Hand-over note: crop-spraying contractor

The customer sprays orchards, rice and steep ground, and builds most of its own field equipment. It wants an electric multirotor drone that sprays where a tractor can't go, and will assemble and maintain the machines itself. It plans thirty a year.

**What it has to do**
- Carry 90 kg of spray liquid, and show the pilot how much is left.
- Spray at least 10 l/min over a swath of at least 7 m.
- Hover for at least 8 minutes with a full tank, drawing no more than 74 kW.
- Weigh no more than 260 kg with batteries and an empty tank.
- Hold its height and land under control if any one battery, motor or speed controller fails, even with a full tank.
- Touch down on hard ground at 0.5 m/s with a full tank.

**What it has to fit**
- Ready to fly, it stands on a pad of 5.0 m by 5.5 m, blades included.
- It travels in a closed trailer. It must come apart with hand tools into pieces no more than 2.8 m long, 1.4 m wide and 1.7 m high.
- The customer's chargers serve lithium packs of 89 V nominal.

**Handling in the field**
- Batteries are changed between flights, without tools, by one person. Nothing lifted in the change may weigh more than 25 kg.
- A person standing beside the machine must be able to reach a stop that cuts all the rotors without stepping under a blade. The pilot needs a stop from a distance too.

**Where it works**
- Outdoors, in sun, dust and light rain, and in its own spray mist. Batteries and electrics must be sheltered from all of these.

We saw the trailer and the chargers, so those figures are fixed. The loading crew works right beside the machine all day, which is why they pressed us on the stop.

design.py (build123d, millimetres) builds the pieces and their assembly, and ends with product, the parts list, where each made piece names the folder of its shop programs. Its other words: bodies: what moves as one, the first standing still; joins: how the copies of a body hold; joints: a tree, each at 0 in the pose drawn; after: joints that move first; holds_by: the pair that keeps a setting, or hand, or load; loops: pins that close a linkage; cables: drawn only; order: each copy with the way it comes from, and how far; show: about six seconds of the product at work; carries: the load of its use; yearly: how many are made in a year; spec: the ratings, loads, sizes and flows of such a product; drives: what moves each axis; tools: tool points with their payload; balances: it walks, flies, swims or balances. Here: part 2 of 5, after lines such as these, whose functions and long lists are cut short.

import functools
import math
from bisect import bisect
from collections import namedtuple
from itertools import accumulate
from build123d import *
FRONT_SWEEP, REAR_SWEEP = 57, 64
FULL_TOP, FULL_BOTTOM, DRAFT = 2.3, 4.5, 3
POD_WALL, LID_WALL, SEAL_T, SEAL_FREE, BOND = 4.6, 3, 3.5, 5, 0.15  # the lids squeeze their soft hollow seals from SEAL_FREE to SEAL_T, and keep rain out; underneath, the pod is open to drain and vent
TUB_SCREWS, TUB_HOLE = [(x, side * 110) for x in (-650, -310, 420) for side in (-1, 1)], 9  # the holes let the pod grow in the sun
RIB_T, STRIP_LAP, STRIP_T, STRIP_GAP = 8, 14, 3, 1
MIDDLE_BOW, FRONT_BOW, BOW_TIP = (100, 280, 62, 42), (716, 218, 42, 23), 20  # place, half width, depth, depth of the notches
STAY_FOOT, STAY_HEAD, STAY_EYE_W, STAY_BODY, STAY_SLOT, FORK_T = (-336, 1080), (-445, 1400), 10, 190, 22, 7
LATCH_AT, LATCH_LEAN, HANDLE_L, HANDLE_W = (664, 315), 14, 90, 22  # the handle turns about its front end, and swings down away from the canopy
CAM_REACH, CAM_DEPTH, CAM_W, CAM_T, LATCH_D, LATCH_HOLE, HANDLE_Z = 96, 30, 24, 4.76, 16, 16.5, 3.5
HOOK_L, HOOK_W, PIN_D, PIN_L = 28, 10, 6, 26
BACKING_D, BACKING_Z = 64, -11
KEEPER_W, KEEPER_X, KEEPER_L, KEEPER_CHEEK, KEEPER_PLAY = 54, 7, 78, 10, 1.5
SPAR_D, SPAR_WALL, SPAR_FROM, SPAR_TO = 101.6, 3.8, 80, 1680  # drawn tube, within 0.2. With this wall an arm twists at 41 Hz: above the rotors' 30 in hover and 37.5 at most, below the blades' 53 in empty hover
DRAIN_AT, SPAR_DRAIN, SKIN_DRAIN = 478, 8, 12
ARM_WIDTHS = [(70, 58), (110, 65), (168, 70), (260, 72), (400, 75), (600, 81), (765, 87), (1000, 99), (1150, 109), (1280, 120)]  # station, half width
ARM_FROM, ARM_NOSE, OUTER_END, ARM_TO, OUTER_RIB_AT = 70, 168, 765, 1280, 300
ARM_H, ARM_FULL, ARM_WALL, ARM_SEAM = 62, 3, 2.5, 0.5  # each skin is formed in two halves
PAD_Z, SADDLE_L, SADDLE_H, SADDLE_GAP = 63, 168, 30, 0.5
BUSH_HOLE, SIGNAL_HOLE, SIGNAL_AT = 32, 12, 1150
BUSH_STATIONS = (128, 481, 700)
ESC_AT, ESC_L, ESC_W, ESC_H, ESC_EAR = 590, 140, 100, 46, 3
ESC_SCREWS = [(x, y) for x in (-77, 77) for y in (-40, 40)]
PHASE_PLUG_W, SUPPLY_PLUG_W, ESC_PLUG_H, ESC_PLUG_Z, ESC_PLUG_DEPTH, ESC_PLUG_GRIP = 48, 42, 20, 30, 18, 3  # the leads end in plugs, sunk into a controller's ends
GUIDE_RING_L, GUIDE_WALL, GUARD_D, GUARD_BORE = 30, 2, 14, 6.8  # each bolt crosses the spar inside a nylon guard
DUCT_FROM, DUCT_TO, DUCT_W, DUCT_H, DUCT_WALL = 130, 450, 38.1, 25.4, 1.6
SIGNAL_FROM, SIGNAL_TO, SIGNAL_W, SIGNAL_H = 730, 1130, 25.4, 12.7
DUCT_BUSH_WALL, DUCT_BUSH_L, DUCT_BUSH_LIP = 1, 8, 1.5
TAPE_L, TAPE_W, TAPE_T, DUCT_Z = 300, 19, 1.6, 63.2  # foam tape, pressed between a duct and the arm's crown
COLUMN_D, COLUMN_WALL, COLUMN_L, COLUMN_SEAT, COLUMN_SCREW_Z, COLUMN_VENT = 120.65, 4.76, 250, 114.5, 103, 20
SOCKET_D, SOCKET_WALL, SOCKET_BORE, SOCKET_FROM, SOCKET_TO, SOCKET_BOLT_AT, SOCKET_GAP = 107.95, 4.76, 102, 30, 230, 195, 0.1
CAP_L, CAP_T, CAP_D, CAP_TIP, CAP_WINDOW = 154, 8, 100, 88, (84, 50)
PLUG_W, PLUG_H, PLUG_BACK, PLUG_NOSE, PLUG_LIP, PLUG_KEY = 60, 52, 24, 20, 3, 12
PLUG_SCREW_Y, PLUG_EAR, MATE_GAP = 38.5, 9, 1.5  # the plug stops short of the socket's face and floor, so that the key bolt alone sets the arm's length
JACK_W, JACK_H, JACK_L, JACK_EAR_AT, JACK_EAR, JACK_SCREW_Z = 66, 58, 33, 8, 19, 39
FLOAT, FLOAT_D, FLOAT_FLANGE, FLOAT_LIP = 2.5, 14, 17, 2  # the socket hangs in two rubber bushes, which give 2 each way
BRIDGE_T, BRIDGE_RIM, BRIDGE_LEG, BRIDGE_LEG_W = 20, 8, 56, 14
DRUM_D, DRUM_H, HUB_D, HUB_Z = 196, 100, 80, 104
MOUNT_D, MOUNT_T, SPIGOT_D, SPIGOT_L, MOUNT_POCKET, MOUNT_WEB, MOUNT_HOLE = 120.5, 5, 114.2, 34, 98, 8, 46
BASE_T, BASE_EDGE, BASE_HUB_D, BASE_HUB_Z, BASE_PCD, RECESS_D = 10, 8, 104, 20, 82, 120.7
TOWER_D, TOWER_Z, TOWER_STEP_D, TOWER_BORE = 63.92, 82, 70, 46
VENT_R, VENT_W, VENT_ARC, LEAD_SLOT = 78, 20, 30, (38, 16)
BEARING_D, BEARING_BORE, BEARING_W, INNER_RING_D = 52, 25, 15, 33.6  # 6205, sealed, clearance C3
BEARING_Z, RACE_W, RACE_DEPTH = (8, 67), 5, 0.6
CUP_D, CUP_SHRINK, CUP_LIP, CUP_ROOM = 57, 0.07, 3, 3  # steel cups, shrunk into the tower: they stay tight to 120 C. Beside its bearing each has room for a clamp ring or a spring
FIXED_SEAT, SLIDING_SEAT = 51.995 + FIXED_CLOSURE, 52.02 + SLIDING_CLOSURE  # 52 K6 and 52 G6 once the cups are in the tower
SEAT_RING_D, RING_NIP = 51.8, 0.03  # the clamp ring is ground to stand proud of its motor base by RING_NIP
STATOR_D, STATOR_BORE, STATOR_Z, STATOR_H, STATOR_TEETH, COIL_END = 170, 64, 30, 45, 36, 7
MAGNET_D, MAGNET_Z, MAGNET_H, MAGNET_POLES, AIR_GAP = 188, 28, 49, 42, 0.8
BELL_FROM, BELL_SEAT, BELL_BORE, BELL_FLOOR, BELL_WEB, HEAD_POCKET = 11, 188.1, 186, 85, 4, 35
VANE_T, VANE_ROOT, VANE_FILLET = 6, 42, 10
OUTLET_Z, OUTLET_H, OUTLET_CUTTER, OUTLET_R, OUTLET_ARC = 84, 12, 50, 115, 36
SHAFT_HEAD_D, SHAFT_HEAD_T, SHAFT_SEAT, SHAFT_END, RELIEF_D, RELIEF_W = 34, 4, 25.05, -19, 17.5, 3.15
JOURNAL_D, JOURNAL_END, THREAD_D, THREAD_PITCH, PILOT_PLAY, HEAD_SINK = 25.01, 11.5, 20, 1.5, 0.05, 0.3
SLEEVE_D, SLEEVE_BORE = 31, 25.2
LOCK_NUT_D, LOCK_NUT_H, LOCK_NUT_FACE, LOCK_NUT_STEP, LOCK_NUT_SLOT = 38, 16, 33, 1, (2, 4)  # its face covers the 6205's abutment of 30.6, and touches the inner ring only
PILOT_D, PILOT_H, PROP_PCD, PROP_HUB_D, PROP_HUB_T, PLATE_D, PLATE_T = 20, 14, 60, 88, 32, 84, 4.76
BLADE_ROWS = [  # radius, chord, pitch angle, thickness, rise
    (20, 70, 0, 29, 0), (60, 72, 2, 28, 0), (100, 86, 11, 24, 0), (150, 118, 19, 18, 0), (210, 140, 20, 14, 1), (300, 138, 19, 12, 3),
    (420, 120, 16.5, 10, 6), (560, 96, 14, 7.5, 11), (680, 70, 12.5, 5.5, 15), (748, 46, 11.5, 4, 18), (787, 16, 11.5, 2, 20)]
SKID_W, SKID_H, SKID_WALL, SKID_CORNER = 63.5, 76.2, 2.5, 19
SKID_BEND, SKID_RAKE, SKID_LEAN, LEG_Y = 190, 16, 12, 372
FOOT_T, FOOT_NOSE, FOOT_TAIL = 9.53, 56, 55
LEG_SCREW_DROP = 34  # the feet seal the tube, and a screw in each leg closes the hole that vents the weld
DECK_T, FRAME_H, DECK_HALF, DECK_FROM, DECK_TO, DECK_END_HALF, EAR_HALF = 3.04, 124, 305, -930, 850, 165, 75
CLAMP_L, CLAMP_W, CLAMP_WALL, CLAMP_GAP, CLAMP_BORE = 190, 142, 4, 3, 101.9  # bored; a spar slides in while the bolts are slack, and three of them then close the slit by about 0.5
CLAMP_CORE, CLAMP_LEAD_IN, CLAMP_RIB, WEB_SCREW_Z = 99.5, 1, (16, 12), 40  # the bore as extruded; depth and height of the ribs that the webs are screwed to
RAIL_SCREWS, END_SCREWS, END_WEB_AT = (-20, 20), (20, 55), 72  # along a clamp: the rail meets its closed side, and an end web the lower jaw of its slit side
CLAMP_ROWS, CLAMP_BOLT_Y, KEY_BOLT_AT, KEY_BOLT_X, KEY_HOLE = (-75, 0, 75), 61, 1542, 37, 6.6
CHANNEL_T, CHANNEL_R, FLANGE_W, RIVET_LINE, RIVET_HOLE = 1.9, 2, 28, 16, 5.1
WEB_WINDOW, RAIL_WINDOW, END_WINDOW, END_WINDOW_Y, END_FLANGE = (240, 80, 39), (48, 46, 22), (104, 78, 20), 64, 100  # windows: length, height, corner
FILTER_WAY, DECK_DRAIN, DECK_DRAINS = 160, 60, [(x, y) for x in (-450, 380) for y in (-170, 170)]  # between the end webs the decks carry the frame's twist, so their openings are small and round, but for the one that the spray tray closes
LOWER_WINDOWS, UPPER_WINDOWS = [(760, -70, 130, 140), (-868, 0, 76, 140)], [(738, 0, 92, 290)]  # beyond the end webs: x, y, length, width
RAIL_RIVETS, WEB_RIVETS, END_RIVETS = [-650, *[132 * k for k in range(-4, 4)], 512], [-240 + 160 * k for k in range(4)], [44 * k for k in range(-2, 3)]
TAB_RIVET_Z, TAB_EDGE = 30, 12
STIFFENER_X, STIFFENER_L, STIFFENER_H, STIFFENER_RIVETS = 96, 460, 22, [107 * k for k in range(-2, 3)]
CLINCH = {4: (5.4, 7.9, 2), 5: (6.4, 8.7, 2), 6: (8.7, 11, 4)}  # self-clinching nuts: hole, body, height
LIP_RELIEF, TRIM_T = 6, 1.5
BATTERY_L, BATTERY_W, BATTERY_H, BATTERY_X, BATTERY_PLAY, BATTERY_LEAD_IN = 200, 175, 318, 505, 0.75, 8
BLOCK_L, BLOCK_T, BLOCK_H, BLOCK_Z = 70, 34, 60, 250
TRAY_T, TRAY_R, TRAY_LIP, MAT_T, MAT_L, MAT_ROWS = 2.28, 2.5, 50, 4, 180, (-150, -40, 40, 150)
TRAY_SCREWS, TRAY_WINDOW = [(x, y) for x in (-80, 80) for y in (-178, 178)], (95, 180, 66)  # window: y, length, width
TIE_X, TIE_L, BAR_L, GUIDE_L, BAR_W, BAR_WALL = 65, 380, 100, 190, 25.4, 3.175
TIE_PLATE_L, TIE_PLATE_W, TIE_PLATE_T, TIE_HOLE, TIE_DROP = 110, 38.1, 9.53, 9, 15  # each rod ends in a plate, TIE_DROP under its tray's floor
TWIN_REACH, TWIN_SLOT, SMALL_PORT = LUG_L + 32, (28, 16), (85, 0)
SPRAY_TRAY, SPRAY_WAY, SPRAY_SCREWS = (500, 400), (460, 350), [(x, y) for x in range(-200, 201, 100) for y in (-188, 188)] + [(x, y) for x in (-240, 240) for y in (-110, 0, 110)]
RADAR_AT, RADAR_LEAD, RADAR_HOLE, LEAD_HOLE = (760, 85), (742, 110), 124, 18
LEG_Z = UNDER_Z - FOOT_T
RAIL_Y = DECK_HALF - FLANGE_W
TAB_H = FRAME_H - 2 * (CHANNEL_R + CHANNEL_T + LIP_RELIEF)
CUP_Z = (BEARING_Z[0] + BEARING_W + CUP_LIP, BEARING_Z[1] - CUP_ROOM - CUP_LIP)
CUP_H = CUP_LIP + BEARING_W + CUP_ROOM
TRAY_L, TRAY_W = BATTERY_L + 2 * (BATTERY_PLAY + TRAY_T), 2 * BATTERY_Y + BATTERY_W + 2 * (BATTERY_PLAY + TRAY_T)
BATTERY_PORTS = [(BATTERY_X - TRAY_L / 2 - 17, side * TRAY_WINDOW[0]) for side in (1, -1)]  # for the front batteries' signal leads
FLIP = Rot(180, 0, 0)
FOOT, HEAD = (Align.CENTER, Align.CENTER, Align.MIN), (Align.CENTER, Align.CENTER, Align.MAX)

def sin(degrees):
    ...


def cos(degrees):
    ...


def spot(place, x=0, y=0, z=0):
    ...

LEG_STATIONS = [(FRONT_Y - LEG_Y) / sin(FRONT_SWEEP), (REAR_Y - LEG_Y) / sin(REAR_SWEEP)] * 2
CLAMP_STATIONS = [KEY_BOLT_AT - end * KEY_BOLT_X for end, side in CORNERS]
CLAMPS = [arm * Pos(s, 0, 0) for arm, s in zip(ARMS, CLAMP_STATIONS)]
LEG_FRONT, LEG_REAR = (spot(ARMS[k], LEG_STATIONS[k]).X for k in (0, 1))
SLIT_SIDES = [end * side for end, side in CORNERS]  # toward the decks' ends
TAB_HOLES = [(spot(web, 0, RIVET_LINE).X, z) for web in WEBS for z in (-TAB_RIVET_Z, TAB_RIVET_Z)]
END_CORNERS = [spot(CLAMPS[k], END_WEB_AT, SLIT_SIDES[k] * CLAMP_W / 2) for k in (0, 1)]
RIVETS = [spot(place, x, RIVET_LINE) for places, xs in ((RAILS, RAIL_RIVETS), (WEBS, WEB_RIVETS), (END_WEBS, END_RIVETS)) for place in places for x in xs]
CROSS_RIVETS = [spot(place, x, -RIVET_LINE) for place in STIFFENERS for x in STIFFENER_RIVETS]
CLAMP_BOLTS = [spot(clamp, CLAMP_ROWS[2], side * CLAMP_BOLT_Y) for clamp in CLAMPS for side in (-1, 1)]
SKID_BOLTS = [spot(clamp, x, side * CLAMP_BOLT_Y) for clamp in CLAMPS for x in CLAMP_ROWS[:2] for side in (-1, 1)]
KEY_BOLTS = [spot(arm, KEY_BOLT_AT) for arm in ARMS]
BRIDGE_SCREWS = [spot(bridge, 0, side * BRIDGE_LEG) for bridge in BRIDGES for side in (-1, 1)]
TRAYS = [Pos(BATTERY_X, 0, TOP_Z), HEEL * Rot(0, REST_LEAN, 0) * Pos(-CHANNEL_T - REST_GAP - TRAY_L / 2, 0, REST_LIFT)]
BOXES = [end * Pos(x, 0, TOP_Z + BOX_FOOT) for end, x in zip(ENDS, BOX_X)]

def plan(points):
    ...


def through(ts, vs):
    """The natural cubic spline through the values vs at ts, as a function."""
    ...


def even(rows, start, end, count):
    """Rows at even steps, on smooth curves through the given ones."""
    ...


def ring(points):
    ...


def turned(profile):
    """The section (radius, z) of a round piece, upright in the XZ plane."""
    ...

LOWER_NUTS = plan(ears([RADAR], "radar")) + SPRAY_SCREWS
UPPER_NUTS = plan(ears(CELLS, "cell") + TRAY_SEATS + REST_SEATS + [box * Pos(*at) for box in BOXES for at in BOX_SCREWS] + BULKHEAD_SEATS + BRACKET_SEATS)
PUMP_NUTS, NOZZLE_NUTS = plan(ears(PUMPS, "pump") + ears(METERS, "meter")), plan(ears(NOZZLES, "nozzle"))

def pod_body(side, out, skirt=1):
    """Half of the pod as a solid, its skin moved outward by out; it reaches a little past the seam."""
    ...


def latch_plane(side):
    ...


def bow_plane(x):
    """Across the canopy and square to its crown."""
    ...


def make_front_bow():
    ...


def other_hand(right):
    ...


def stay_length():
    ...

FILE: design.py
def stay_half(d, length, bore, depth):
    with BuildPart() as half:
        with BuildSketch(Plane.XZ):
            SlotCenterPoint((0, 6), (0, 0), 15)
            Circle(3.1, mode=Mode.SUBTRACT)
        extrude(amount=STAY_EYE_W / 2, both=True)
        with Locations((0, 0, 16)):
            Cylinder(d / 2, length - 16, align=FOOT)
        if bore:
            with Locations((0, 0, length)):
                Hole(bore / 2, depth)
    return half.part


def make_stay_rod():
    return stay_half(8, stay_length() - 32, 0, 0)


def make_stay_cylinder():
    with BuildPart() as cylinder:
        add(stay_half(8, 22, 0, 0))
        with Locations((0, 0, 20)):
            Cylinder(9, STAY_BODY - 20, align=FOOT)
        with Locations((0, 0, STAY_BODY)):
            Hole(4.03, STAY_BODY - 26)
    return cylinder.part


def make_latch_housing():
    with BuildPart() as housing:
        revolve(turned([(5.03, -18), (LATCH_D / 2, -18), (LATCH_D / 2, 0.1), (13, 0.1), (13, HANDLE_Z), (5.03, HANDLE_Z)]), Axis.Z)
    return housing.part


def make_latch_handle():
    with BuildPart() as handle:
        with BuildSketch(Plane.XY.offset(HANDLE_Z)), Locations(((HANDLE_W - HANDLE_L) / 2, 0)):
            SlotOverall(HANDLE_L, HANDLE_W)
        extrude(amount=7)
        fillet(handle.edges().group_by(Axis.Z)[-1], 3)
        with Locations((0, 0, HANDLE_Z)):
            Cylinder(5, CAM_DEPTH + HANDLE_Z, align=HEAD)
        with Locations((0, 0, -CAM_DEPTH)):
            Box(7, 7, CAM_T - 0.3, align=HEAD)
        with Locations((0, 0, -CAM_DEPTH - CAM_T)):
            Cylinder(2, 14, align=FOOT, mode=Mode.SUBTRACT)
    return handle.part


def make_latch_cam():
    """A hook. Its straight finger meets the keeper's pin 3 further out than it holds it, and so draws the canopy down."""
    seat, throat = CAM_REACH + PIN_D / 2, -PIN_D / 2 - 1
    with BuildPart() as cam:
        with BuildSketch():
            Polygon((CAM_W / 2, -CAM_W / 2), (CAM_W / 2, CAM_W / 2), (throat, seat - CAM_W), (throat, seat), (throat + HOOK_L, seat), (throat + HOOK_L, seat + HOOK_W - 2),
                    (throat - HOOK_W - 4, seat + HOOK_W + 1), (-CAM_W / 2, -CAM_W / 2), align=None)
            fillet(vertices(), 3)
            Rectangle(7.2, 7.2, mode=Mode.SUBTRACT)
        extrude(amount=CAM_T)
    return cam.part


@functools.cache
def make_right_backing():
    """Bonded under the shell, in the frame of the right latch: it spreads the cam's leverage and gives the nut a flat seat."""
    with BuildPart() as backing:
        Cylinder(BACKING_D / 2, -BACKING_Z, align=HEAD)
        Hole(LATCH_HOLE / 2)
        add(pod_body(1, -POD_WALL - BOND).moved(latch_plane(-1).inverse()), mode=Mode.INTERSECT)
    return backing.part


def make_left_backing():
    return other_hand(make_right_backing())


@functools.cache
def make_right_keeper():
    """A fork under the canopy, in the frame of the right latch. The hook goes between its cheeks and round its pin, and the front bow ends in its back."""
    start, floor, into_latch = CAM_REACH - 1.5 * PIN_D, -CAM_DEPTH - CAM_T - KEEPER_PLAY - KEEPER_CHEEK, latch_plane(-1).inverse()
    throat = CAM_REACH + PIN_D + HOOK_W + 2
    with BuildPart() as keeper:
        with BuildSketch(Plane.YZ.offset(KEEPER_X)):
            Polygon((start, floor), (throat, floor), (start + KEEPER_L, floor - 12), (start + KEEPER_L, 10), (start, 10), align=None)
            with Locations((start, -CAM_DEPTH - CAM_T / 2)):
                Rectangle(2 * (throat - start), CAM_T + 2 * KEEPER_PLAY, mode=Mode.SUBTRACT)
        extrude(amount=KEEPER_W / 2, both=True)
        with Locations((0, CAM_REACH, floor)):
            Cylinder(PIN_D / 2 + 0.1, PIN_L, align=FOOT, mode=Mode.SUBTRACT)
        with Locations(into_latch * bow_plane(FRONT_BOW[0]).location * Pos(0, make_front_bow().bounding_box().min.Y - BOND, RIB_T / 2)):
            Box(2 * (FRONT_BOW[1] + BOND), 200, RIB_T + 2 * BOND, align=(Align.CENTER, Align.MIN, Align.CENTER), mode=Mode.SUBTRACT)
        add(pod_body(1, SEAL_T - BOND).moved(into_latch), mode=Mode.INTERSECT)
    return keeper.part


def make_left_keeper():
    return other_hand(make_right_keeper())


# ---------------------------------------------------------------- arms

ARM_HALF = through(*zip(*ARM_WIDTHS))


def arm_point(x, turn, out=0):
    """A point (y, z) of an arm's upper half, moved outward by out; turn runs from 0 to 180. Toward the column the section closes to a circle."""
    ease = lambda end: 1 - max(0, 1 - (x - ARM_FROM) / (end - ARM_FROM)) ** 3
    n, high = 2 + (ARM_FULL - 2) * ease(ARM_NOSE), ARM_WIDTHS[0][1] + (ARM_H - ARM_WIDTHS[0][1]) * ease(BUSH_STATIONS[0])

    def at(t):
        r = (abs(cos(t)) ** n + abs(sin(t)) ** n) ** (-1 / n)
        return Vector((ARM_HALF(x) - high * r * sin(t) * sin(DRAFT)) * r * cos(t), high * r * sin(t))
    return tuple(at(turn) + (at(turn + 0.01) - at(turn)).normalized().cross(Vector(0, 0, out)))[:2]


def arm_section(x, out, skirt):
    points = [Vector(x, *arm_point(x, turn, out)) for turn in range(0, 181, 10)]
    feet = [Vector(x, p.Y + math.copysign(sin(DRAFT), p.Y) * (skirt + p.Z), -skirt) for p in (points[0], points[-1])]
    return Wire([Edge.make_line(feet[0], points[0]), Edge.make_spline(points, parameters=list(range(19))), Edge.make_line(points[-1], feet[1]), Edge.make_line(feet[1], feet[0])])


@functools.cache
def arm_body(start, end, out, skirt=1):
    count = round((end - start) / 20)
    return Solid.make_loft([arm_section(start + (end - start) * k / count, out, skirt - out / 20) for k in range(count + 1)])


def arm_skin(start, end, holes, window):
    """Half of an arm's skin, with holes (station, diameter) along its crown."""
    with BuildPart() as skin:
        add(arm_body(start, end, 0))
        add(arm_body(start - 1, end + 1, -ARM_WALL), mode=Mode.SUBTRACT)
        split(bisect_by=Plane.XY.offset(BOND / 2))
        for x, d in holes:
            with Locations((x, 0, 0)):
                Cylinder(d / 2, 2 * ARM_H, align=FOOT, mode=Mode.SUBTRACT)
        if window:
            extrude(saddle_plan(SADDLE_GAP), 2 * ARM_H, mode=Mode.SUBTRACT)
    return skin.part


def saddle_plan(gap=0):
    with BuildSketch() as saddle, Locations((ESC_AT, 0)):
        RectangleRounded(SADDLE_L + 2 * gap, ESC_W + 2 * gap, 8 + gap)
    return saddle.sketch


def make_upper_outer_skin():
    return arm_skin(ARM_FROM, OUTER_END, [(x, BUSH_HOLE) for x in BUSH_STATIONS], True)


def make_lower_outer_skin():
    return arm_skin(ARM_FROM, OUTER_END, [(DRAIN_AT, SKIN_DRAIN), (BUSH_STATIONS[2], BUSH_HOLE)], True)


def make_upper_inner_skin():
    return arm_skin(OUTER_END + ARM_SEAM, ARM_TO, [], False)


def make_lower_inner_skin():
    return arm_skin(OUTER_END + ARM_SEAM, ARM_TO, [(SIGNAL_AT, SIGNAL_HOLE)], False)


def arm_rib(x):
    edge = [arm_point(x, turn, -ARM_WALL - BOND) for turn in range(0, 181, 9)]
    edge[0], edge[-1] = (edge[0][0], 0), (edge[-1][0], 0)
    with BuildPart() as rib:
        with BuildSketch():
            with BuildLine():
                for k in range(0, 20, 2):
                    ThreePointArc(*edge[k:k + 3])
                mirror(about=Plane.XZ)
            make_face()
            Circle(SPAR_D / 2 + BOND, mode=Mode.SUBTRACT)
            if edge[0][0] > SPAR_D:
                with GridLocations(edge[0][0] + SPAR_D / 2, 0, 2, 1):
                    SlotOverall(56, 36, rotation=90, mode=Mode.SUBTRACT)
        extrude(amount=RIB_T)
    return rib.part


def make_outer_rib():
    return arm_rib(OUTER_RIB_AT)


def make_joint_rib():
    return arm_rib(OUTER_END - RIB_T)


def make_root_rib():
    return arm_rib(ARM_TO - RIB_T)


def make_saddle():
    with BuildPart() as saddle:
        extrude(Pos(0, 0, PAD_Z) * saddle_plan(), SADDLE_H, dir=(0, 0, -1))
        with BuildSketch(Plane.XY.offset(PAD_Z)), Locations((ESC_AT, 0)), GridLocations(ESC_L / 2 - 2, 0, 2, 1):
            RectangleRounded(ESC_L / 2 - 5, ESC_W - 6, 4)
        extrude(amount=-SADDLE_H, mode=Mode.SUBTRACT)
        with BuildSketch(Plane.YZ.offset(ESC_AT)):
            Circle(SPAR_D / 2 + BOND)
        extrude(amount=SADDLE_L, both=True, mode=Mode.SUBTRACT)
        with Locations(*[(ESC_AT + x, y, PAD_Z) for x, y in ESC_SCREWS]):
            Hole(1.65, 14)
    return saddle.part


def make_spar():
    with BuildPart() as spar:
        with BuildSketch(Plane.YZ.offset(SPAR_FROM)):
            Circle(SPAR_D / 2)
            Circle(SPAR_D / 2 - SPAR_WALL, mode=Mode.SUBTRACT)
        extrude(amount=SPAR_TO - SPAR_FROM)
        with Locations(*[(x, 0, 0) for x in BUSH_STATIONS], (BUSH_STATIONS[2], 0, -SPAR_D)):
            Cylinder(BUSH_HOLE / 2, SPAR_D, align=FOOT, mode=Mode.SUBTRACT)
        for x, d in ((SIGNAL_AT, SIGNAL_HOLE), (DRAIN_AT, SPAR_DRAIN)):
            with Locations((x, 0, 0)):
                Cylinder(d / 2, SPAR_D, align=HEAD, mode=Mode.SUBTRACT)
        with Locations((KEY_BOLT_AT, 0, 0)):
            Cylinder(KEY_HOLE / 2, 2 * SPAR_D, mode=Mode.SUBTRACT)
        with Locations((SOCKET_BOLT_AT, 0, 0)):
            Cylinder(3.1, 2 * SPAR_D, rotation=(90, 0, 0), mode=Mode.SUBTRACT)
    return spar.part


def make_column():
    with BuildPart() as column:
        Cylinder(COLUMN_D / 2, COLUMN_L)
        Cylinder(COLUMN_D / 2 - COLUMN_WALL, COLUMN_L, mode=Mode.SUBTRACT)
        with Locations(Pos(0, 0, COLUMN_L / 2), FLIP * Pos(0, 0, COLUMN_L / 2)):
            Cylinder(COLUMN_SEAT / 2, SPIGOT_L + 2, align=HEAD, mode=Mode.SUBTRACT)
            Cone(COLUMN_SEAT / 2, COLUMN_SEAT / 2 + 0.5, 0.5, align=HEAD, mode=Mode.SUBTRACT)
        with Locations((0, 0, -COLUMN_SCREW_Z), (0, 0, COLUMN_SCREW_Z)), PolarLocations(COLUMN_D / 2, 6):
            Cylinder(3.2, 20, rotation=(0, 90, 0), mode=Mode.SUBTRACT)
        with Locations((COLUMN_D / 2, 0, 0)):
            Cylinder(COLUMN_VENT / 2, 20, rotation=(0, 90, 0), mode=Mode.SUBTRACT)
    return column.part


def make_column_socket():
    with BuildPart() as socket:
        with BuildSketch(Plane.YZ.offset(SOCKET_FROM)):
            Circle(SOCKET_D / 2)
            Circle(SOCKET_D / 2 - SOCKET_WALL, mode=Mode.SUBTRACT)
        extrude(amount=SOCKET_TO - SOCKET_FROM)
        with Locations(Plane.YZ.offset(SOCKET_TO).location):
            Cylinder(SOCKET_BORE / 2, SOCKET_TO - SPAR_FROM, align=HEAD, mode=Mode.SUBTRACT)
            Cone(SOCKET_BORE / 2, SOCKET_BORE / 2 + 1, 1, align=HEAD, mode=Mode.SUBTRACT)
        Cylinder(COLUMN_D / 2 + SOCKET_GAP, COLUMN_L, mode=Mode.SUBTRACT)
        with Locations((BUSH_STATIONS[0], 0, 0)):
            Cylinder(BUSH_HOLE / 2, SOCKET_D, align=FOOT, mode=Mode.SUBTRACT)
        with Locations((SOCKET_BOLT_AT, 0, 0)):
            Cylinder(3.1, 2 * SOCKET_D, rotation=(90, 0, 0), mode=Mode.SUBTRACT)
    return socket.part


def box_tube(length, width, height, wall):
    with BuildPart() as tube:
        with BuildSketch(Plane.YZ):
            Rectangle(width, height)
            Rectangle(width - 2 * wall, height - 2 * wall, mode=Mode.SUBTRACT)
        extrude(amount=length / 2, both=True)
    return tube.part


def make_lead_duct():
    return box_tube(DUCT_TO - DUCT_FROM, DUCT_W, DUCT_H, DUCT_WALL)


def make_signal_duct():
    return box_tube(SIGNAL_TO - SIGNAL_FROM, SIGNAL_W, SIGNAL_H, DUCT_WALL)


def duct_bush(width, height):
    """Lines the mouth of a duct, which lies toward -x."""
    with BuildPart() as bush:
        with BuildSketch(Plane.YZ):
            Rectangle(width - 2 * DUCT_WALL + 0.2, height - 2 * DUCT_WALL + 0.2)
        extrude(amount=-DUCT_BUSH_L)
        with BuildSketch(Plane.YZ):
            RectangleRounded(width, height, 1)
        extrude(amount=DUCT_BUSH_LIP)
        with BuildSketch(Plane.YZ):
            RectangleRounded(width - 2 * (DUCT_WALL + DUCT_BUSH_WALL), height - 2 * (DUCT_WALL + DUCT_BUSH_WALL), 2)
        extrude(amount=DUCT_BUSH_L, both=True, mode=Mode.SUBTRACT)
    return bush.part


def make_bonding_tape():
    with BuildPart() as tape:
        Box(TAPE_L, TAPE_W, TAPE_T, align=FOOT)
    return tape.part


def guard_ring(length, bolt):
    """Lines a spar from z = 0 down, with a guard along y at z = bolt: a bolt goes through the guard, and the leads pass outside it."""
    r = SPAR_D / 2 - SPAR_WALL - BOND
    with BuildPart() as ring:
        with Locations((0, 0, bolt)):
            Cylinder(GUARD_D / 2, 2 * r - GUIDE_WALL, rotation=(90, 0, 0))
        revolve(turned([(r - GUIDE_WALL, 0), (r - GUIDE_WALL, -length), (r - 0.8, -length), (r, 0.8 - length), (r, 0)]), Axis.Z)
        with Locations((0, 0, bolt)):
            Cylinder(GUARD_BORE / 2, SPAR_D, rotation=(90, 0, 0), mode=Mode.SUBTRACT)
    return ring.part


def make_lead_guide():
    return guard_ring(GUIDE_RING_L, -GUIDE_RING_L / 2)


def make_spar_cap():
    """Closes the inner end of a spar and carries its plug; the taper leads the spar into its clamp. A pin through the key bolt's guard clocks it while its glue sets."""
    inside = SPAR_D / 2 - SPAR_WALL - BOND - GUIDE_WALL
    with BuildPart() as cap:
        add(guard_ring(CAP_L, KEY_BOLT_AT - SPAR_TO))
        with BuildSketch(Plane.YZ), Locations((0, -CAP_L / 2 + GUARD_D / 2)):
            SlotOverall(*CAP_WINDOW, rotation=90)
        extrude(amount=SPAR_D, both=True, mode=Mode.SUBTRACT)
        revolve(turned([(0, 0), (CAP_D / 2, 0), (CAP_D / 2, 1), (CAP_TIP / 2, CAP_T), (0, CAP_T)]), Axis.Z)
        with BuildSketch(), GridLocations(PLUG_SCREW_Y + inside - 2, 0, 2, 1):
            Rectangle(inside - PLUG_SCREW_Y + 4, PLUG_EAR)
        extrude(amount=-CAP_T)
        with BuildSketch():
            RectangleRounded(PLUG_W + 0.6, PLUG_H + 0.6, 6)
        extrude(amount=CAP_T, mode=Mode.SUBTRACT)
        with Locations((-PLUG_SCREW_Y, 0, CAP_T), (PLUG_SCREW_Y, 0, CAP_T)):
            Hole(1.15, 12)
    return cap.part


def plug_key(play=0):
    """The nose of a plug, which goes into its socket one way round."""
    with BuildSketch() as key:
        Rectangle(PLUG_W - 4 + 2 * play, PLUG_H - 4 + 2 * play)
        chamfer(key.vertices().group_by(Axis.Y)[0], PLUG_KEY)
    return key.sketch


def make_arm_plug():
    with BuildPart() as plug:
        with BuildSketch():
            RectangleRounded(PLUG_W, PLUG_H, 6)
        extrude(amount=-PLUG_BACK)
        with BuildSketch():
            RectangleRounded(PLUG_W + 2 * PLUG_LIP, PLUG_H + 2 * PLUG_LIP, 9)
            SlotCenterToCenter(2 * PLUG_SCREW_Y, PLUG_EAR)
            with GridLocations(2 * PLUG_SCREW_Y, 0, 2, 1):
                Circle(1.6, mode=Mode.SUBTRACT)
        extrude(amount=PLUG_LIP)
        extrude(plug_key(), PLUG_LIP + PLUG_NOSE, dir=(0, 0, 1))
        chamfer(plug.edges().group_by(Axis.Z)[-1], 4)
    return plug.part


def make_arm_socket():
    """With its arm drawn, it is unscrewed and comes out on its leads through the clamp's bore."""
    with BuildPart() as socket:
        with BuildSketch():
            RectangleRounded(JACK_W, JACK_H, 6)
        extrude(amount=JACK_L)
        with BuildSketch(Plane.XY.offset(JACK_EAR_AT)):
            SlotCenterToCenter(2 * JACK_SCREW_Z, JACK_EAR, rotation=90)
            with GridLocations(0, 2 * JACK_SCREW_Z, 1, 2):
                Circle(FLOAT_D / 2, mode=Mode.SUBTRACT)
        extrude(amount=PLUG_LIP)
        extrude(plug_key(0.3), PLUG_NOSE + 0.5, dir=(0, 0, 1), mode=Mode.SUBTRACT)
    return socket.part


def make_float_bush():
    waist, flange, low, high = FLOAT_D / 2 + 0.1, FLOAT_FLANGE / 2, -FLOAT_LIP, PLUG_LIP + FLOAT_LIP
    with BuildPart() as bush:
        revolve(turned([(2.25, low), (flange, low), (flange, 0), (waist, 0), (waist, PLUG_LIP), (flange, PLUG_LIP), (flange, high), (2.25, high)]), Axis.Z)
    return bush.part


def make_socket_bridge():
    """Holds an arm's socket in line with its clamp, and leaves it room to float."""
    foot, top, leg, flank = -FRAME_H / 2, JACK_SCREW_Z + BRIDGE_RIM, BRIDGE_LEG + BRIDGE_LEG_W / 2, JACK_W / 2 + FLOAT + BRIDGE_RIM - 2
    with BuildPart() as bridge:
        with BuildSketch(Plane.YZ):
            Polygon((0, foot), (leg, foot), (leg, foot + 20), (flank, 0), (flank, top - BRIDGE_RIM), (BRIDGE_RIM, top), (0, top), align=None)
            mirror(about=Plane.YZ)
            RectangleRounded(JACK_W + 2 * FLOAT, JACK_H + 2 * FLOAT, 6, mode=Mode.SUBTRACT)
            with GridLocations(0, 2 * JACK_SCREW_Z, 1, 2):
                Circle(1.65, mode=Mode.SUBTRACT)
        extrude(amount=BRIDGE_T / 2, both=True)
        with Locations((0, -BRIDGE_LEG, foot), (0, BRIDGE_LEG, foot)):
            Cylinder(1.65, 14, align=FOOT, mode=Mode.SUBTRACT)
    return bridge.part


def grommet(hole, length=22):
    r = hole / 2
    with BuildPart() as bush:
        revolve(turned([(r - 2, -length), (r - 0.5, -length), (r + 0.2, 1 - length), (r + 0.2, 0), (r + 4, 0), (r + 3, 2.5), (r - 1, 2.5), (r - 2, 1.5)]), Axis.Z)
    return bush.part


def make_controller():
    with BuildPart() as case:
        with BuildSketch():
            RectangleRounded(ESC_L + 26, ESC_W, 7)
            with Locations(*ESC_SCREWS):
                Circle(2.3, mode=Mode.SUBTRACT)
        extrude(amount=ESC_EAR)
        with BuildSketch():
            RectangleRounded(ESC_L, ESC_W, 4)
        extrude(amount=ESC_H)
        chamfer(case.edges().group_by(Axis.Z)[-1], 1.5)
        with BuildSketch(Plane.XY.offset(ESC_H)), GridLocations(0, 8, 1, 11):
            Rectangle(ESC_L - 12, 4)
        extrude(amount=-3, mode=Mode.SUBTRACT)
        for end, width in ((-1, PHASE_PLUG_W), (1, SUPPLY_PLUG_W)):
            extrude(Plane.YZ.offset(end * ESC_L / 2) * esc_plug_key(width), -end * ESC_PLUG_DEPTH, dir=(1, 0, 0), mode=Mode.SUBTRACT)
    return case.part


def esc_plug_key(width):
    with BuildSketch() as key:
        with Locations((0, ESC_PLUG_Z)):
            Rectangle(width, ESC_PLUG_H)
        chamfer(key.vertices().group_by(Axis.Y)[0], 4)
    return key.sketch

def esc_plug(width):
    """Three single poles, dovetailed into one keyed block; they come apart to pass an arm's grommets. The leads leave toward +x."""
    with BuildPart() as plug:
        extrude(Plane.YZ * esc_plug_key(width), ESC_PLUG_DEPTH, dir=(-1, 0, 0))
        with BuildSketch(Plane.YZ), Locations((0, ESC_PLUG_Z)):
            RectangleRounded(width + 6, ESC_PLUG_H + 4, 4)
        extrude(amount=ESC_PLUG_GRIP)
    return plug.part


# ---------------------------------------------------------------- rotor heads

def make_motor_mount():
    spigot, pocket, floor = SPIGOT_D / 2, MOUNT_POCKET / 2, MOUNT_T - MOUNT_WEB
    with BuildPart() as mount:
        revolve(turned([(pocket, -SPIGOT_L), (spigot - 1, -SPIGOT_L), (spigot, 1 - SPIGOT_L), (spigot, 0), (MOUNT_D / 2, 0), (MOUNT_D / 2, MOUNT_T - 0.5), (MOUNT_D / 2 - 0.5, MOUNT_T),
                        (MOUNT_HOLE / 2, MOUNT_T), (MOUNT_HOLE / 2, floor), (pocket, floor)]), Axis.Z)
        with PolarLocations(BASE_PCD / 2, 6, 30):
            Cylinder(4.5, 2 * MOUNT_WEB, mode=Mode.SUBTRACT)
        with Locations((0, 0, COLUMN_SCREW_Z - COLUMN_L / 2)), PolarLocations(spigot, 6):
            Cylinder(3, 24, rotation=(0, 90, 0), mode=Mode.SUBTRACT)
    return mount.part


def base_vent():
    return Edge.make_circle(VENT_R, Plane.XY, -VENT_ARC / 2, VENT_ARC / 2)


def make_motor_base():
    seat, bore, tower, (low, high) = (CUP_D - CUP_SHRINK) / 2, TOWER_BORE / 2, TOWER_D / 2, CUP_Z
    with BuildPart() as base:
        revolve(turned([(RECESS_D / 2, 0), (DRUM_D / 2, 0), (DRUM_D / 2, BASE_T - 0.5), (DRUM_D / 2 - 0.5, BASE_T), (BASE_HUB_D / 2, BASE_T), (BASE_HUB_D / 2, BASE_HUB_Z),
                        (TOWER_STEP_D / 2, BASE_HUB_Z), (TOWER_STEP_D / 2, STATOR_Z),
                        (tower, STATOR_Z), (tower, TOWER_Z - 1), (tower - 1, TOWER_Z), (seat + 0.5, TOWER_Z), (seat, TOWER_Z - 0.5), (seat, high), (bore, high), (bore, low), (seat, low),
                        (seat, MOUNT_T + 0.5), (seat + 0.5, MOUNT_T), (RECESS_D / 2, MOUNT_T)]), Axis.Z)
        fillet(base.edges().group_by(Axis.Z)[0].sort_by(SortBy.LENGTH)[-1], BASE_EDGE)
        with BuildSketch():
            with PolarLocations(0, 5, 60, 300):
                SlotArc(base_vent(), VENT_W)
            with Locations((VENT_R, 0)):
                SlotOverall(*LEAD_SLOT, rotation=90)
            with PolarLocations(BASE_PCD / 2, 6, 30):
                Circle(4)
        extrude(amount=BASE_HUB_Z, mode=Mode.SUBTRACT)
    return base.part


def oval_grommet(long, wide, length):
    with BuildPart() as bush:
        with BuildSketch(Plane.XY.offset(-2)):
            SlotOverall(long + 5, wide + 5, rotation=90)
        extrude(amount=2)
        with BuildSketch():
            SlotOverall(long + 0.4, wide + 0.4, rotation=90)
        extrude(amount=length)
        with BuildSketch():
            SlotOverall(long - 5, wide - 4, rotation=90)
        extrude(amount=length, both=True, mode=Mode.SUBTRACT)
    return bush.part


def make_stator():
    with BuildPart() as stator:
        with BuildSketch():
            Circle(58)
            Circle(50, mode=Mode.SUBTRACT)
            Circle(37)
            with PolarLocations(44, 6):
                Rectangle(18, 6)
            Circle(STATOR_BORE / 2, mode=Mode.SUBTRACT)
            with PolarLocations(70, STATOR_TEETH):
                Rectangle(26, 5)
            with PolarLocations(STATOR_D / 2 - 1.4, STATOR_TEETH):
                Rectangle(2.4, 11.5)
        extrude(amount=STATOR_H)
        with BuildSketch(Plane.XY.offset(-COIL_END)), PolarLocations(70.5, STATOR_TEETH):
            Rectangle(22, 9.8)
        extrude(amount=STATOR_H + 2 * COIL_END)
    return stator.part


def make_magnet_ring():
    with BuildPart() as rotor:
        with BuildSketch():
            Circle(MAGNET_D / 2)
            Circle(MAGNET_D / 2 - 4, mode=Mode.SUBTRACT)
            with PolarLocations(STATOR_D / 2 + AIR_GAP + 2.5, MAGNET_POLES):
                Rectangle(5, 11)
        extrude(amount=MAGNET_H)
    return rotor.part


def fan_cell():
    """The room between two vanes of the bell's fan."""
    with BuildSketch() as cell:
        Circle(BELL_BORE / 2 - 0.5)
        Circle(VANE_ROOT, mode=Mode.SUBTRACT)
        apex = VANE_T / 2 / sin(30)
        Polygon((apex, 0), (apex + 150 * cos(30), -150 * sin(30)), (apex + 150 * cos(30), 150 * sin(30)), align=None, mode=Mode.INTERSECT)
        fillet(cell.vertices(), VANE_FILLET)
    return cell.sketch


def make_motor_bell():
    drum, seat, hub, bore, stop, head = DRUM_D / 2, BELL_SEAT / 2, HUB_D / 2, BEARING_BORE / 2, MAGNET_Z + MAGNET_H, HEAD_POCKET / 2
    with BuildPart() as bell:
        revolve(turned([(seat + 0.5, BELL_FROM), (drum - 0.5, BELL_FROM), (drum, BELL_FROM + 0.5), (drum, DRUM_H - 1), (drum - 1, DRUM_H), (hub, DRUM_H), (hub, HUB_Z), (head, HUB_Z),
                        (head, HUB_Z - SHAFT_HEAD_T), (bore + 0.5, HUB_Z - SHAFT_HEAD_T), (bore, HUB_Z - SHAFT_HEAD_T - 0.5), (bore, BELL_FLOOR), (BELL_BORE / 2, BELL_FLOOR), (BELL_BORE / 2, stop),
                        (seat, stop), (seat, BELL_FROM + 0.5)]), Axis.Z)
        with BuildSketch(Plane.XY.offset(BELL_FLOOR)), PolarLocations(0, 6):
            add(fan_cell())
        extrude(amount=DRUM_H - BELL_WEB - BELL_FLOOR, mode=Mode.SUBTRACT)
        for k in range(6):
            with BuildSketch(Plane.XY.offset(OUTLET_Z)):
                SlotArc(Edge.make_circle(OUTLET_R, Plane.XY, 60 * k - OUTLET_ARC / 2, 60 * k + OUTLET_ARC / 2), OUTLET_CUTTER)
            extrude(amount=OUTLET_H, mode=Mode.SUBTRACT)
        with Locations((0, 0, HUB_Z)), PolarLocations(PROP_PCD / 2, 6):
            Hole(4, HUB_Z - BELL_FLOOR)
    return bell.part


def make_motor_shaft():
    journal, pilot, crest, under, relief, top = JOURNAL_D / 2, (PILOT_D - PILOT_PLAY) / 2, THREAD_D / 2, HUB_Z - SHAFT_HEAD_T, JOURNAL_END - RELIEF_W, HUB_Z + PILOT_H
    with BuildPart() as shaft:
        revolve(turned([(0, SHAFT_END), (crest - 1.2, SHAFT_END), (crest, SHAFT_END + 1.2), (crest, relief), (RELIEF_D / 2, relief), (RELIEF_D / 2, JOURNAL_END), (journal - 0.5, JOURNAL_END), (journal, JOURNAL_END + 0.5),
                        (journal, BELL_FLOOR), (SHAFT_SEAT / 2, BELL_FLOOR), (SHAFT_SEAT / 2, under), (SHAFT_HEAD_D / 2, under), (SHAFT_HEAD_D / 2, HUB_Z - HEAD_SINK), (pilot, HUB_Z - HEAD_SINK),
                        (pilot, top - 1), (pilot - 1, top), (0, top)]), Axis.Z)
    return shaft.part


def annulus(outside, bore, height):
    with BuildPart() as part:
        Cylinder(outside / 2, height, align=FOOT)
        Hole(bore / 2)
    return part.part


def bearing_cup(seat):
    outside, bore = CUP_D / 2, TOWER_BORE / 2
    with BuildPart() as cup:
        revolve(turned([(bore, 0), (outside - 0.5, 0), (outside, 0.5), (outside, CUP_H), (seat / 2 + 0.5, CUP_H), (seat / 2, CUP_H - 0.5), (seat / 2, CUP_LIP), (bore, CUP_LIP)]), Axis.Z)
    return cup.part


def make_fixed_cup():
    """Its bearing takes the thrust both ways, clamped between the lip and the clamp ring."""
    return bearing_cup(FIXED_SEAT)


def make_sliding_cup():
    """Its bearing slides, and a wave spring under it preloads the pair."""
    return bearing_cup(SLIDING_SEAT)


def make_clamp_ring():
    """The motor mount's six screws press it on the fixed bearing's outer ring."""
    return annulus(SEAT_RING_D, TOWER_BORE, CUP_ROOM + RING_NIP)


def make_bearing_sleeve():
    return annulus(SLEEVE_D, SLEEVE_BORE, BEARING_Z[1] - BEARING_Z[0] - BEARING_W)


def make_thrust_ring():
    return annulus(SLEEVE_D, SLEEVE_BORE, BELL_FLOOR - TOWER_Z)


def make_shaft_nut():
    """A bearing lock nut, with slots for its spanner. Its three locking pins are not drawn"""
    with BuildPart() as part:
        Cylinder(LOCK_NUT_FACE / 2, LOCK_NUT_STEP, align=FOOT)
        with BuildSketch(Plane.XY.offset(LOCK_NUT_STEP)):
            Circle(LOCK_NUT_D / 2)
            with PolarLocations(LOCK_NUT_D / 2, 4):
                Rectangle(*LOCK_NUT_SLOT, align=(Align.MAX, Align.CENTER), mode=Mode.SUBTRACT)
        extrude(amount=LOCK_NUT_H - LOCK_NUT_STEP)
        Hole(THREAD_D / 2)
    return part.part


def make_bearing_inner():
    with BuildPart() as ring:
        add(annulus(INNER_RING_D, BEARING_BORE, BEARING_W))
        with Locations((0, 0, (BEARING_W - RACE_W) / 2)):
            add(annulus(BEARING_D, INNER_RING_D - 2 * RACE_DEPTH, RACE_W), mode=Mode.SUBTRACT)
    return ring.part


def make_bearing_outer():
    with BuildPart() as ring:
        add(annulus(BEARING_D, INNER_RING_D + 0.1, BEARING_W))
        with Locations((0, 0, (BEARING_W - RACE_W + 0.1) / 2)):
            add(annulus(BEARING_D - 1, INNER_RING_D - 2 * RACE_DEPTH + 0.1, RACE_W - 0.1))
    return ring.part


def blade_section(radius, chord, pitch, thick, rise):
    sharp = min(max((radius - 50) / 150, 0), 1)
    points = []
    for turn in range(0, 360, 20):
        u = chord / 2 * cos(turn)
        v = thick / 2 * sin(turn) * (1 + 0.6 * sharp * cos(turn)) + 0.03 * sharp * chord * (sin(turn) ** 2 - 0.5)
        points.append((radius, u * cos(pitch) - v * sin(pitch), rise + u * sin(pitch) + v * cos(pitch)))
    return ring(points)


@functools.cache
def make_anticlockwise_propeller():
    blade = Solid.make_loft([blade_section(*row) for row in even(BLADE_ROWS, BLADE_ROWS[0][0], BLADE_ROWS[-1][0], 27)])
    with BuildPart() as propeller:
        Cylinder(PROP_HUB_D / 2, PROP_HUB_T)
        with PolarLocations(0, 2):
            add(blade)
        Hole(PILOT_D / 2)
        with PolarLocations(PROP_PCD / 2, 6):
            Hole(4.1)
    return propeller.part


def make_clockwise_propeller():
    return other_hand(make_anticlockwise_propeller())


def make_propeller_plate():
    with BuildPart() as plate:
        Cylinder(PLATE_D / 2, PLATE_T, align=FOOT)
        Hole(PILOT_D / 2)
        with PolarLocations(PROP_PCD / 2, 6):
            Hole(4.2)
    return plate.part


# ---------------------------------------------------------------- skids and frame

def skid_path(extra=0):
    """The length of a leg and of the runner, and the height of the runner's axis over the ground."""
    axis_z = (SKID_W / 2 - SKID_CORNER) * cos(SKID_LEAN) + (SKID_H / 2 - SKID_CORNER) * sin(SKID_LEAN) + SKID_CORNER
    leg = ((LEG_Z - axis_z) / cos(SKID_LEAN) - SKID_BEND * (1 + sin(SKID_RAKE))) / cos(SKID_RAKE)
    return leg + extra, LEG_FRONT - LEG_REAR + 2 * (leg * sin(SKID_RAKE) - SKID_BEND * cos(SKID_RAKE)), axis_z


def skid_plane():
    """The plane that a right skid is bent in; the origin of the piece lies on the ground, midway under the legs' tops."""
    axis_z = skid_path()[2]
    return Plane((0, -(LEG_Z - axis_z) * sin(SKID_LEAN) / cos(SKID_LEAN), axis_z), (1, 0, 0), (0, -cos(SKID_LEAN), sin(SKID_LEAN)))


def leg_seats():
    """On the outer face of each leg of a right skid, just under the belly."""
    leg, runner, _ = skid_path(-LEG_SCREW_DROP)
    x, y = runner / 2 + SKID_BEND * cos(SKID_RAKE) - leg * sin(SKID_RAKE), SKID_BEND * (1 + sin(SKID_RAKE)) + leg * cos(SKID_RAKE)
    return [skid_plane().location * Pos(side * x, y, SKID_H / 2) for side in (-1, 1)]


def make_skid():
    leg, runner, _ = skid_path(30)
    with BuildLine() as path:
        Line((-runner / 2, 0), (runner / 2, 0))
        for side in (-1, 1):
            knee = (side * (runner / 2 + SKID_BEND * cos(SKID_RAKE)), SKID_BEND * (1 + sin(SKID_RAKE)))
            TangentArc((side * runner / 2, 0), knee, tangent=(side, 0))
            Line(knee, (knee[0] - side * leg * sin(SKID_RAKE), knee[1] + leg * cos(SKID_RAKE)))
    line = skid_plane() * Wire(path.edges())
    with BuildPart() as skid:
        with BuildSketch(Plane(line @ 0, skid_plane().z_dir, line % 0)):
            RectangleRounded(SKID_H, SKID_W, SKID_CORNER)
            RectangleRounded(SKID_H - 2 * SKID_WALL, SKID_W - 2 * SKID_WALL, SKID_CORNER - SKID_WALL, mode=Mode.SUBTRACT)
        sweep(path=line)
        split(bisect_by=Plane.XY.offset(LEG_Z), keep=Keep.BOTTOM)
        with Locations(*leg_seats()):
            Hole(2.5, 2 * SKID_WALL)
    return skid.part


def make_skid_foot():
    leg_x = round(LEG_STATIONS[0] - CLAMP_STATIONS[0])
    with BuildPart() as foot:
        with BuildSketch():
            with Locations(((leg_x - FOOT_NOSE + FOOT_TAIL) / 2, 0)):
                Rectangle(FOOT_TAIL + FOOT_NOSE - leg_x, 2 * EAR_HALF)
            chamfer(vertices().group_by(Axis.X)[0], 40)
            fillet(vertices(), 12)
            with Locations(*[(x, side * CLAMP_BOLT_Y) for x in CLAMP_ROWS[:2] for side in (-1, 1)], (-KEY_BOLT_X, 0), (KEY_BOLT_X, 0)):
                Circle(3.5, mode=Mode.SUBTRACT)
        extrude(amount=FOOT_T)
    return foot.part


def clamp_section(bore):
    """Before it is slit."""
    with BuildSketch() as voids:
        with Locations((14, CLAMP_GAP / 2 + CLAMP_WALL)):
            Rectangle(CLAMP_W / 2 - CLAMP_WALL - 14, (FRAME_H - CLAMP_GAP) / 2 - 2 * CLAMP_WALL, align=Align.MIN)
        Circle(CLAMP_BORE / 2 + CLAMP_WALL, mode=Mode.SUBTRACT)
        with Locations((CLAMP_W / 2, WEB_SCREW_Z)):
            Rectangle(*CLAMP_RIB, align=(Align.MAX, Align.CENTER), mode=Mode.SUBTRACT)
        fillet(voids.vertices(), 2)
        mirror(about=Plane.YZ)
        mirror(about=Plane.XZ)
    with BuildSketch() as section:
        RectangleRounded(CLAMP_W, FRAME_H, 1)
        Circle(bore / 2, mode=Mode.SUBTRACT)
        add(voids.sketch, mode=Mode.SUBTRACT)
    return section.sketch


def clamp_threads():
    """On a clamp's two sides. Both jaws are tapped, so that it serves either way up."""
    return [Pos(x, side * CLAMP_W / 2, z) * Rot(-90 * side, 0, 0) for side, xs in ((-1, RAIL_SCREWS), (1, END_SCREWS)) for x in xs for z in (-WEB_SCREW_Z, WEB_SCREW_Z)]


def make_arm_clamp():
    with BuildPart() as clamp:
        with BuildSketch(Plane.YZ):
            add(clamp_section(CLAMP_BORE))
        extrude(amount=CLAMP_L / 2, both=True)
        with Locations(*[Rot(0, turn, 0) * Pos(0, 0, CLAMP_L / 2) for turn in (-90, 90)]):
            Cone(CLAMP_BORE / 2, CLAMP_BORE / 2 + CLAMP_LEAD_IN, CLAMP_LEAD_IN, align=HEAD, mode=Mode.SUBTRACT)
        with Locations(*clamp_threads()):
            Hole(3, CLAMP_RIB[0] + 1)
        Box(CLAMP_L, CLAMP_W, CLAMP_GAP, align=(Align.CENTER, Align.MIN, Align.CENTER), mode=Mode.SUBTRACT)
        with Locations(*[(x, side * CLAMP_BOLT_Y) for x in CLAMP_ROWS for side in (-1, 1)], (-KEY_BOLT_X, 0), (KEY_BOLT_X, 0)):
            Hole(3.2)
    return clamp.part


def deck_outline():
    """Both decks: a spine with an ear for each arm."""
    ear = lambda corner, inboard, side: plan([spot(CLAMPS[corner], inboard - CLAMP_L / 2, side * EAR_HALF)])[0]
    waist = lambda corner, side, sweep: ear(corner, (-ear(corner, 0, side)[1] - DECK_HALF) / sin(sweep), side)
    right = [(DECK_FROM, -DECK_END_HALF), ear(1, 125, 1), ear(1, 0, 1), ear(1, 0, -1), waist(1, -1, REAR_SWEEP),
             waist(0, 1, FRONT_SWEEP), ear(0, 0, 1), ear(0, 0, -1), ear(0, 115, -1), (DECK_TO, -DECK_END_HALF)]
    with BuildSketch() as deck:
        Polygon(*right, *[(x, -y) for x, y in reversed(right)], align=None)
        fillet(deck.vertices(), 10)
        with Locations(*plan(RIVETS)):
            Circle(RIVET_HOLE / 2, mode=Mode.SUBTRACT)
    return deck.sketch


def make_lower_deck():
    with BuildPart() as deck:
        with BuildSketch():
            add(deck_outline())
            with Locations(*plan(CLAMP_BOLTS + SKID_BOLTS + KEY_BOLTS)):
                Circle(3.3, mode=Mode.SUBTRACT)
            for size, places in ((4, LOWER_NUTS + NOZZLE_NUTS), (5, TUB_SCREWS)):
                with Locations(*places):
                    Circle(CLINCH[size][0] / 2, mode=Mode.SUBTRACT)
            with Locations(*plan(BRIDGE_SCREWS)):
                Circle(2.25, mode=Mode.SUBTRACT)
            with Locations(RADAR_LEAD):
                Circle(LEAD_HOLE / 2, mode=Mode.SUBTRACT)
            with Locations(*DECK_DRAINS):
                Circle(DECK_DRAIN / 2, mode=Mode.SUBTRACT)
            for x, y, *size in ((0, 0, *SPRAY_WAY), *LOWER_WINDOWS):
                with Locations((x, y)):
                    RectangleRounded(*size, 35, mode=Mode.SUBTRACT)
        extrude(amount=DECK_T)
    return deck.part


def make_upper_deck():
    with BuildPart() as deck:
        with BuildSketch():
            add(deck_outline())
            with Locations(*plan(CLAMP_BOLTS + SKID_BOLTS + KEY_BOLTS)):
                Circle(CLINCH[6][0] / 2, mode=Mode.SUBTRACT)
            with Locations(*UPPER_NUTS):
                Circle(CLINCH[4][0] / 2, mode=Mode.SUBTRACT)
            Circle(FILTER_WAY / 2, mode=Mode.SUBTRACT)
            with Locations(*plan([box * Pos(*at) for box in BOXES for at in TWIN_PORTS])):
                SlotOverall(TWIN_SLOT[0] + 1, TWIN_SLOT[1] + 1, rotation=90, mode=Mode.SUBTRACT)
            with Locations(*plan([box * Pos(*SMALL_PORT) for box in BOXES])):
                Circle(LEAD_HOLE / 2 + 3, mode=Mode.SUBTRACT)
            with Locations(*plan([TRAYS[0] * Pos(side * TIE_X, 0) for side in (-1, 1)])):
                Circle(TIE_HOLE / 2, mode=Mode.SUBTRACT)
            for places, d in ((BATTERY_PORTS, LEAD_HOLE), (plan(CROSS_RIVETS), RIVET_HOLE)):
                with Locations(*places):
                    Circle(d / 2, mode=Mode.SUBTRACT)
            for x, y, *size in UPPER_WINDOWS:
                with Locations((x, y)):
                    RectangleRounded(*size, 35, mode=Mode.SUBTRACT)
        extrude(amount=DECK_T)
    return deck.part


def lip(length, height, thick, radius):
    """A flange bent up from a floor on z = 0; the bend runs along x, and the flange's outer face is y = 0."""
    with BuildPart() as flange:
        with BuildSketch(Plane.YZ), Locations((-radius - thick, radius + thick)):
            Circle(radius + thick)
            Circle(radius, mode=Mode.SUBTRACT)
            Rectangle(radius + thick, radius + thick, align=(Align.MIN, Align.MAX), mode=Mode.INTERSECT)
            with Locations((radius, 0)):
                Rectangle(thick, height - radius - thick, align=Align.MIN)
        extrude(amount=length / 2, both=True)
    return flange.part


Channel = namedtuple("Channel", "tabs flanges rivets windows holes")  # flanges: from, to; windows: x, length, height, corner; holes: x, z
Tab = namedtuple("Tab", "x angle length holes d")  # x: where the outer faces of web and tab would meet; holes: from there along the tab, z


def tab_setback(angle):
    return (CHANNEL_R + CHANNEL_T) * sin(angle / 2) / cos(angle / 2)


def channel_web(shape):
    """The flat between a channel's four bends."""
    start, end = (tab.x - side * tab_setback(tab.angle) for side, tab in zip((-1, 1), shape.tabs))
    with BuildSketch() as web:
        with Locations(((start + end) / 2, 0)):
            Rectangle(end - start, FRAME_H - 2 * (CHANNEL_R + CHANNEL_T))
        for x, *size in shape.windows:
            with Locations((x, 0)):
                RectangleRounded(*size, mode=Mode.SUBTRACT)
        for at in shape.holes:
            with Locations(at):
                Circle(RIVET_HOLE / 2, mode=Mode.SUBTRACT)
    return web.sketch


def channel(shape):
    """A web on y = 0, with both flanges and a tab at each end bent toward +y."""
    bend, (start, end) = CHANNEL_R + CHANNEL_T, shape.flanges
    with BuildPart() as part:
        with BuildSketch(Plane.XZ):
            add(channel_web(shape))
        extrude(amount=-CHANNEL_T)
        with Locations(*[Pos((start + end) / 2, 0, 0) * Rot(0, turn, 0) * Pos(0, 0, -FRAME_H / 2) * Rot(-90, 0, 0) for turn in (0, 180)]):
            add(lip(end - start, FLANGE_W, CHANNEL_T, CHANNEL_R))
        with Locations(*[(x, RIVET_LINE) for x in shape.rivets]):
            Hole(RIVET_HOLE / 2)
        for side, tab in zip((-1, 1), shape.tabs):
            corner, back = Vector(tab.x, 0), tab_setback(tab.angle)
            along, inward, root = Vector(side * cos(tab.angle), sin(tab.angle)), Vector(-side * sin(tab.angle), cos(tab.angle)), corner - Vector(side * back, 0)
            with BuildSketch():
                with BuildLine():
                    for radius in (CHANNEL_R, bend):
                        CenterArc(root + Vector(0, bend), radius, -90, side * tab.angle)
                    Line(root, root + Vector(0, CHANNEL_T))
                    Polyline(*[corner + along * a + inward * b for a, b in ((back, 0), (tab.length, 0), (tab.length, CHANNEL_T), (back, CHANNEL_T))])
                make_face()
            extrude(amount=TAB_H / 2, both=True)
            with Locations(*[Plane(corner + along * a + Vector(0, 0, z), z_dir=inward) for a, z in tab.holes]):
                Cylinder(tab.d / 2, 3 * CHANNEL_T, mode=Mode.SUBTRACT)
    return part.part


def rail_shape():
    """From a rear clamp to a front one: each tab lies on a clamp's closed side."""
    tabs = []
    for corner, sweep in ((1, REAR_SWEEP), (0, FRONT_SWEEP)):
        face = CLAMPS[corner] * Pos(0, -SLIT_SIDES[corner] * CLAMP_W / 2)
        meets = (-RAIL_Y - face.position.Y) / sin(sweep)
        tabs.append(Tab(spot(face, meets).X, sweep, meets - RAIL_SCREWS[0] + TAB_EDGE, [(meets - x, z) for x in RAIL_SCREWS for z in (-WEB_SCREW_Z, WEB_SCREW_Z)], 6.2))
    windows = [((a + b) / 2, *RAIL_WINDOW) for a, b in zip(RAIL_RIVETS[1:-2], RAIL_RIVETS[2:])]
    return Channel(tabs, (RAIL_RIVETS[0] - TAB_EDGE, RAIL_RIVETS[-1] + TAB_EDGE), RAIL_RIVETS, windows, TAB_HOLES)


def web_shape():
    """From rail to rail, and riveted to both."""
    flange = RAIL_Y - CHANNEL_R - CHANNEL_T - LIP_RELIEF
    tabs = [Tab(side * RAIL_Y, 90, FLANGE_W, [(RIVET_LINE, z) for z in (-TAB_RIVET_Z, TAB_RIVET_Z)], RIVET_HOLE) for side in (-1, 1)]
    return Channel(tabs, (-flange, flange), WEB_RIVETS, [(0, *WEB_WINDOW), (-200, *RAIL_WINDOW), (200, *RAIL_WINDOW)], [])


def end_web_shape(corner):
    """From a left clamp to a right one. Its flanges stop short, so that the upper deck can follow the clamps' upper jaws."""
    angle, holes = 90 - (FRONT_SWEEP, REAR_SWEEP)[corner], [(END_WEB_AT - x, -WEB_SCREW_Z) for x in END_SCREWS]
    tabs = [Tab(side * abs(END_CORNERS[corner].Y), angle, END_WEB_AT - END_SCREWS[0] + TAB_EDGE, holes, 6.2) for side in (-1, 1)]
    return Channel(tabs, (-END_FLANGE, END_FLANGE), END_RIVETS, [(side * END_WINDOW_Y, *END_WINDOW) for side in (-1, 1)], [])


def make_side_rail():
    return channel(rail_shape())


def make_cross_web():
    return channel(web_shape())


def make_front_web():
    return channel(end_web_shape(0))


def make_rear_web():
    return channel(end_web_shape(1))


def stiffener_foot():
    with BuildSketch() as foot:
        with Locations((0, -FLANGE_W)):
            Rectangle(STIFFENER_L, FLANGE_W - CHANNEL_R - CHANNEL_T, align=(Align.CENTER, Align.MIN))
        with Locations(*[(x, -RIVET_LINE) for x in STIFFENER_RIVETS]):
            Circle(RIVET_HOLE / 2, mode=Mode.SUBTRACT)
    return foot.sketch


def make_deck_stiffener():
    """Keeps the upper deck flat under the tank, where the frame's bending presses it lengthwise."""
    with BuildPart() as angle:
        extrude(stiffener_foot(), CHANNEL_T)
        add(lip(STIFFENER_L, STIFFENER_H, CHANNEL_T, CHANNEL_R))
    return angle.part


def window_trim(long, high, corner):
    """Lines a window through which leads pass a web."""
    with BuildPart() as trim:
        for grow, depth in ((0.4, -CHANNEL_T - 3), (8, TRIM_T)):
            with BuildSketch(Plane.XZ):
                RectangleRounded(long + grow, high + grow, corner + grow / 2)
                RectangleRounded(long - 2 * TRIM_T, high - 2 * TRIM_T, corner - TRIM_T, mode=Mode.SUBTRACT)
            extrude(amount=depth)
    return trim.part


# ---------------------------------------------------------------- supply

def pan(floor, length, width, height, thick, radius):
    """A sheet floor with its four edges bent up."""
    with BuildPart() as part:
        extrude(floor, thick)
        for turn, along, across in ((0, length, width), (90, width, length), (180, length, width), (270, width, length)):
            with Locations(Rot(0, 0, turn) * Pos(0, across / 2, 0)):
                add(lip(along - 2 * (radius + thick + LIP_RELIEF), height, thick, radius))
    return part.part


def tray_floor():
    with BuildSketch() as floor:
        Rectangle(TRAY_L - 2 * (TRAY_R + TRAY_T), TRAY_W - 2 * (TRAY_R + TRAY_T))
        with Locations(*TRAY_SCREWS):
            Circle(2.25, mode=Mode.SUBTRACT)
        with Locations((-TIE_X, 0), (TIE_X, 0)):
            Circle(TIE_HOLE / 2, mode=Mode.SUBTRACT)
        with GridLocations(0, 2 * TRAY_WINDOW[0], 1, 2):
            RectangleRounded(*TRAY_WINDOW[1:], 8, mode=Mode.SUBTRACT)
    return floor.sketch


def make_battery_tray():
    return pan(tray_floor(), TRAY_L, TRAY_W, TRAY_LIP, TRAY_T, TRAY_R)


def make_battery_mat():
    with BuildPart() as mat:
        Box(MAT_L, 30, MAT_T, align=FOOT)
    return mat.part


def make_battery():
    with BuildPart() as pack:
        Box(BATTERY_L, BATTERY_W, BATTERY_H, align=FOOT)
        fillet(pack.edges().filter_by(Axis.Z), 12)
        chamfer(pack.edges().group_by(Axis.Z)[-1], 3)
        chamfer(pack.edges().group_by(Axis.Z)[0], BATTERY_LEAD_IN)
        with BuildSketch(Plane.YZ), Locations((0, BATTERY_H)):
            RectangleRounded(164, 92, 20)
            RectangleRounded(136, 64, 10, mode=Mode.SUBTRACT)
        extrude(amount=12, both=True)
        with BuildSketch(Plane.XZ.offset(-BATTERY_W / 2)), Locations((0, BLOCK_Z)):
            RectangleRounded(BLOCK_L, BLOCK_H, 6)
        extrude(amount=-BLOCK_T)
    return pack.part


def make_tie_plate():
    """Takes a tie rod's pull, and bears up under the inner mats of both packs. It is bonded under the deck in the front bay, and under the tray in the rear one."""
    with BuildPart() as plate:
        Box(TIE_PLATE_L, TIE_PLATE_W, TIE_PLATE_T)
        Hole(3)
    return plate.part


def make_hold_down_bar():
    with BuildPart() as bar:
        add(box_tube(BAR_L, BAR_W, BAR_W, BAR_WALL))
        Hole(3.3)
    return bar.part


def make_battery_guide():
    with BuildPart() as guide:
        add(box_tube(GUIDE_L, BAR_W, BAR_W, BAR_WALL))
        with GridLocations(2 * TIE_X, 0, 2, 1):
            Hole(3.3)
    return guide.part
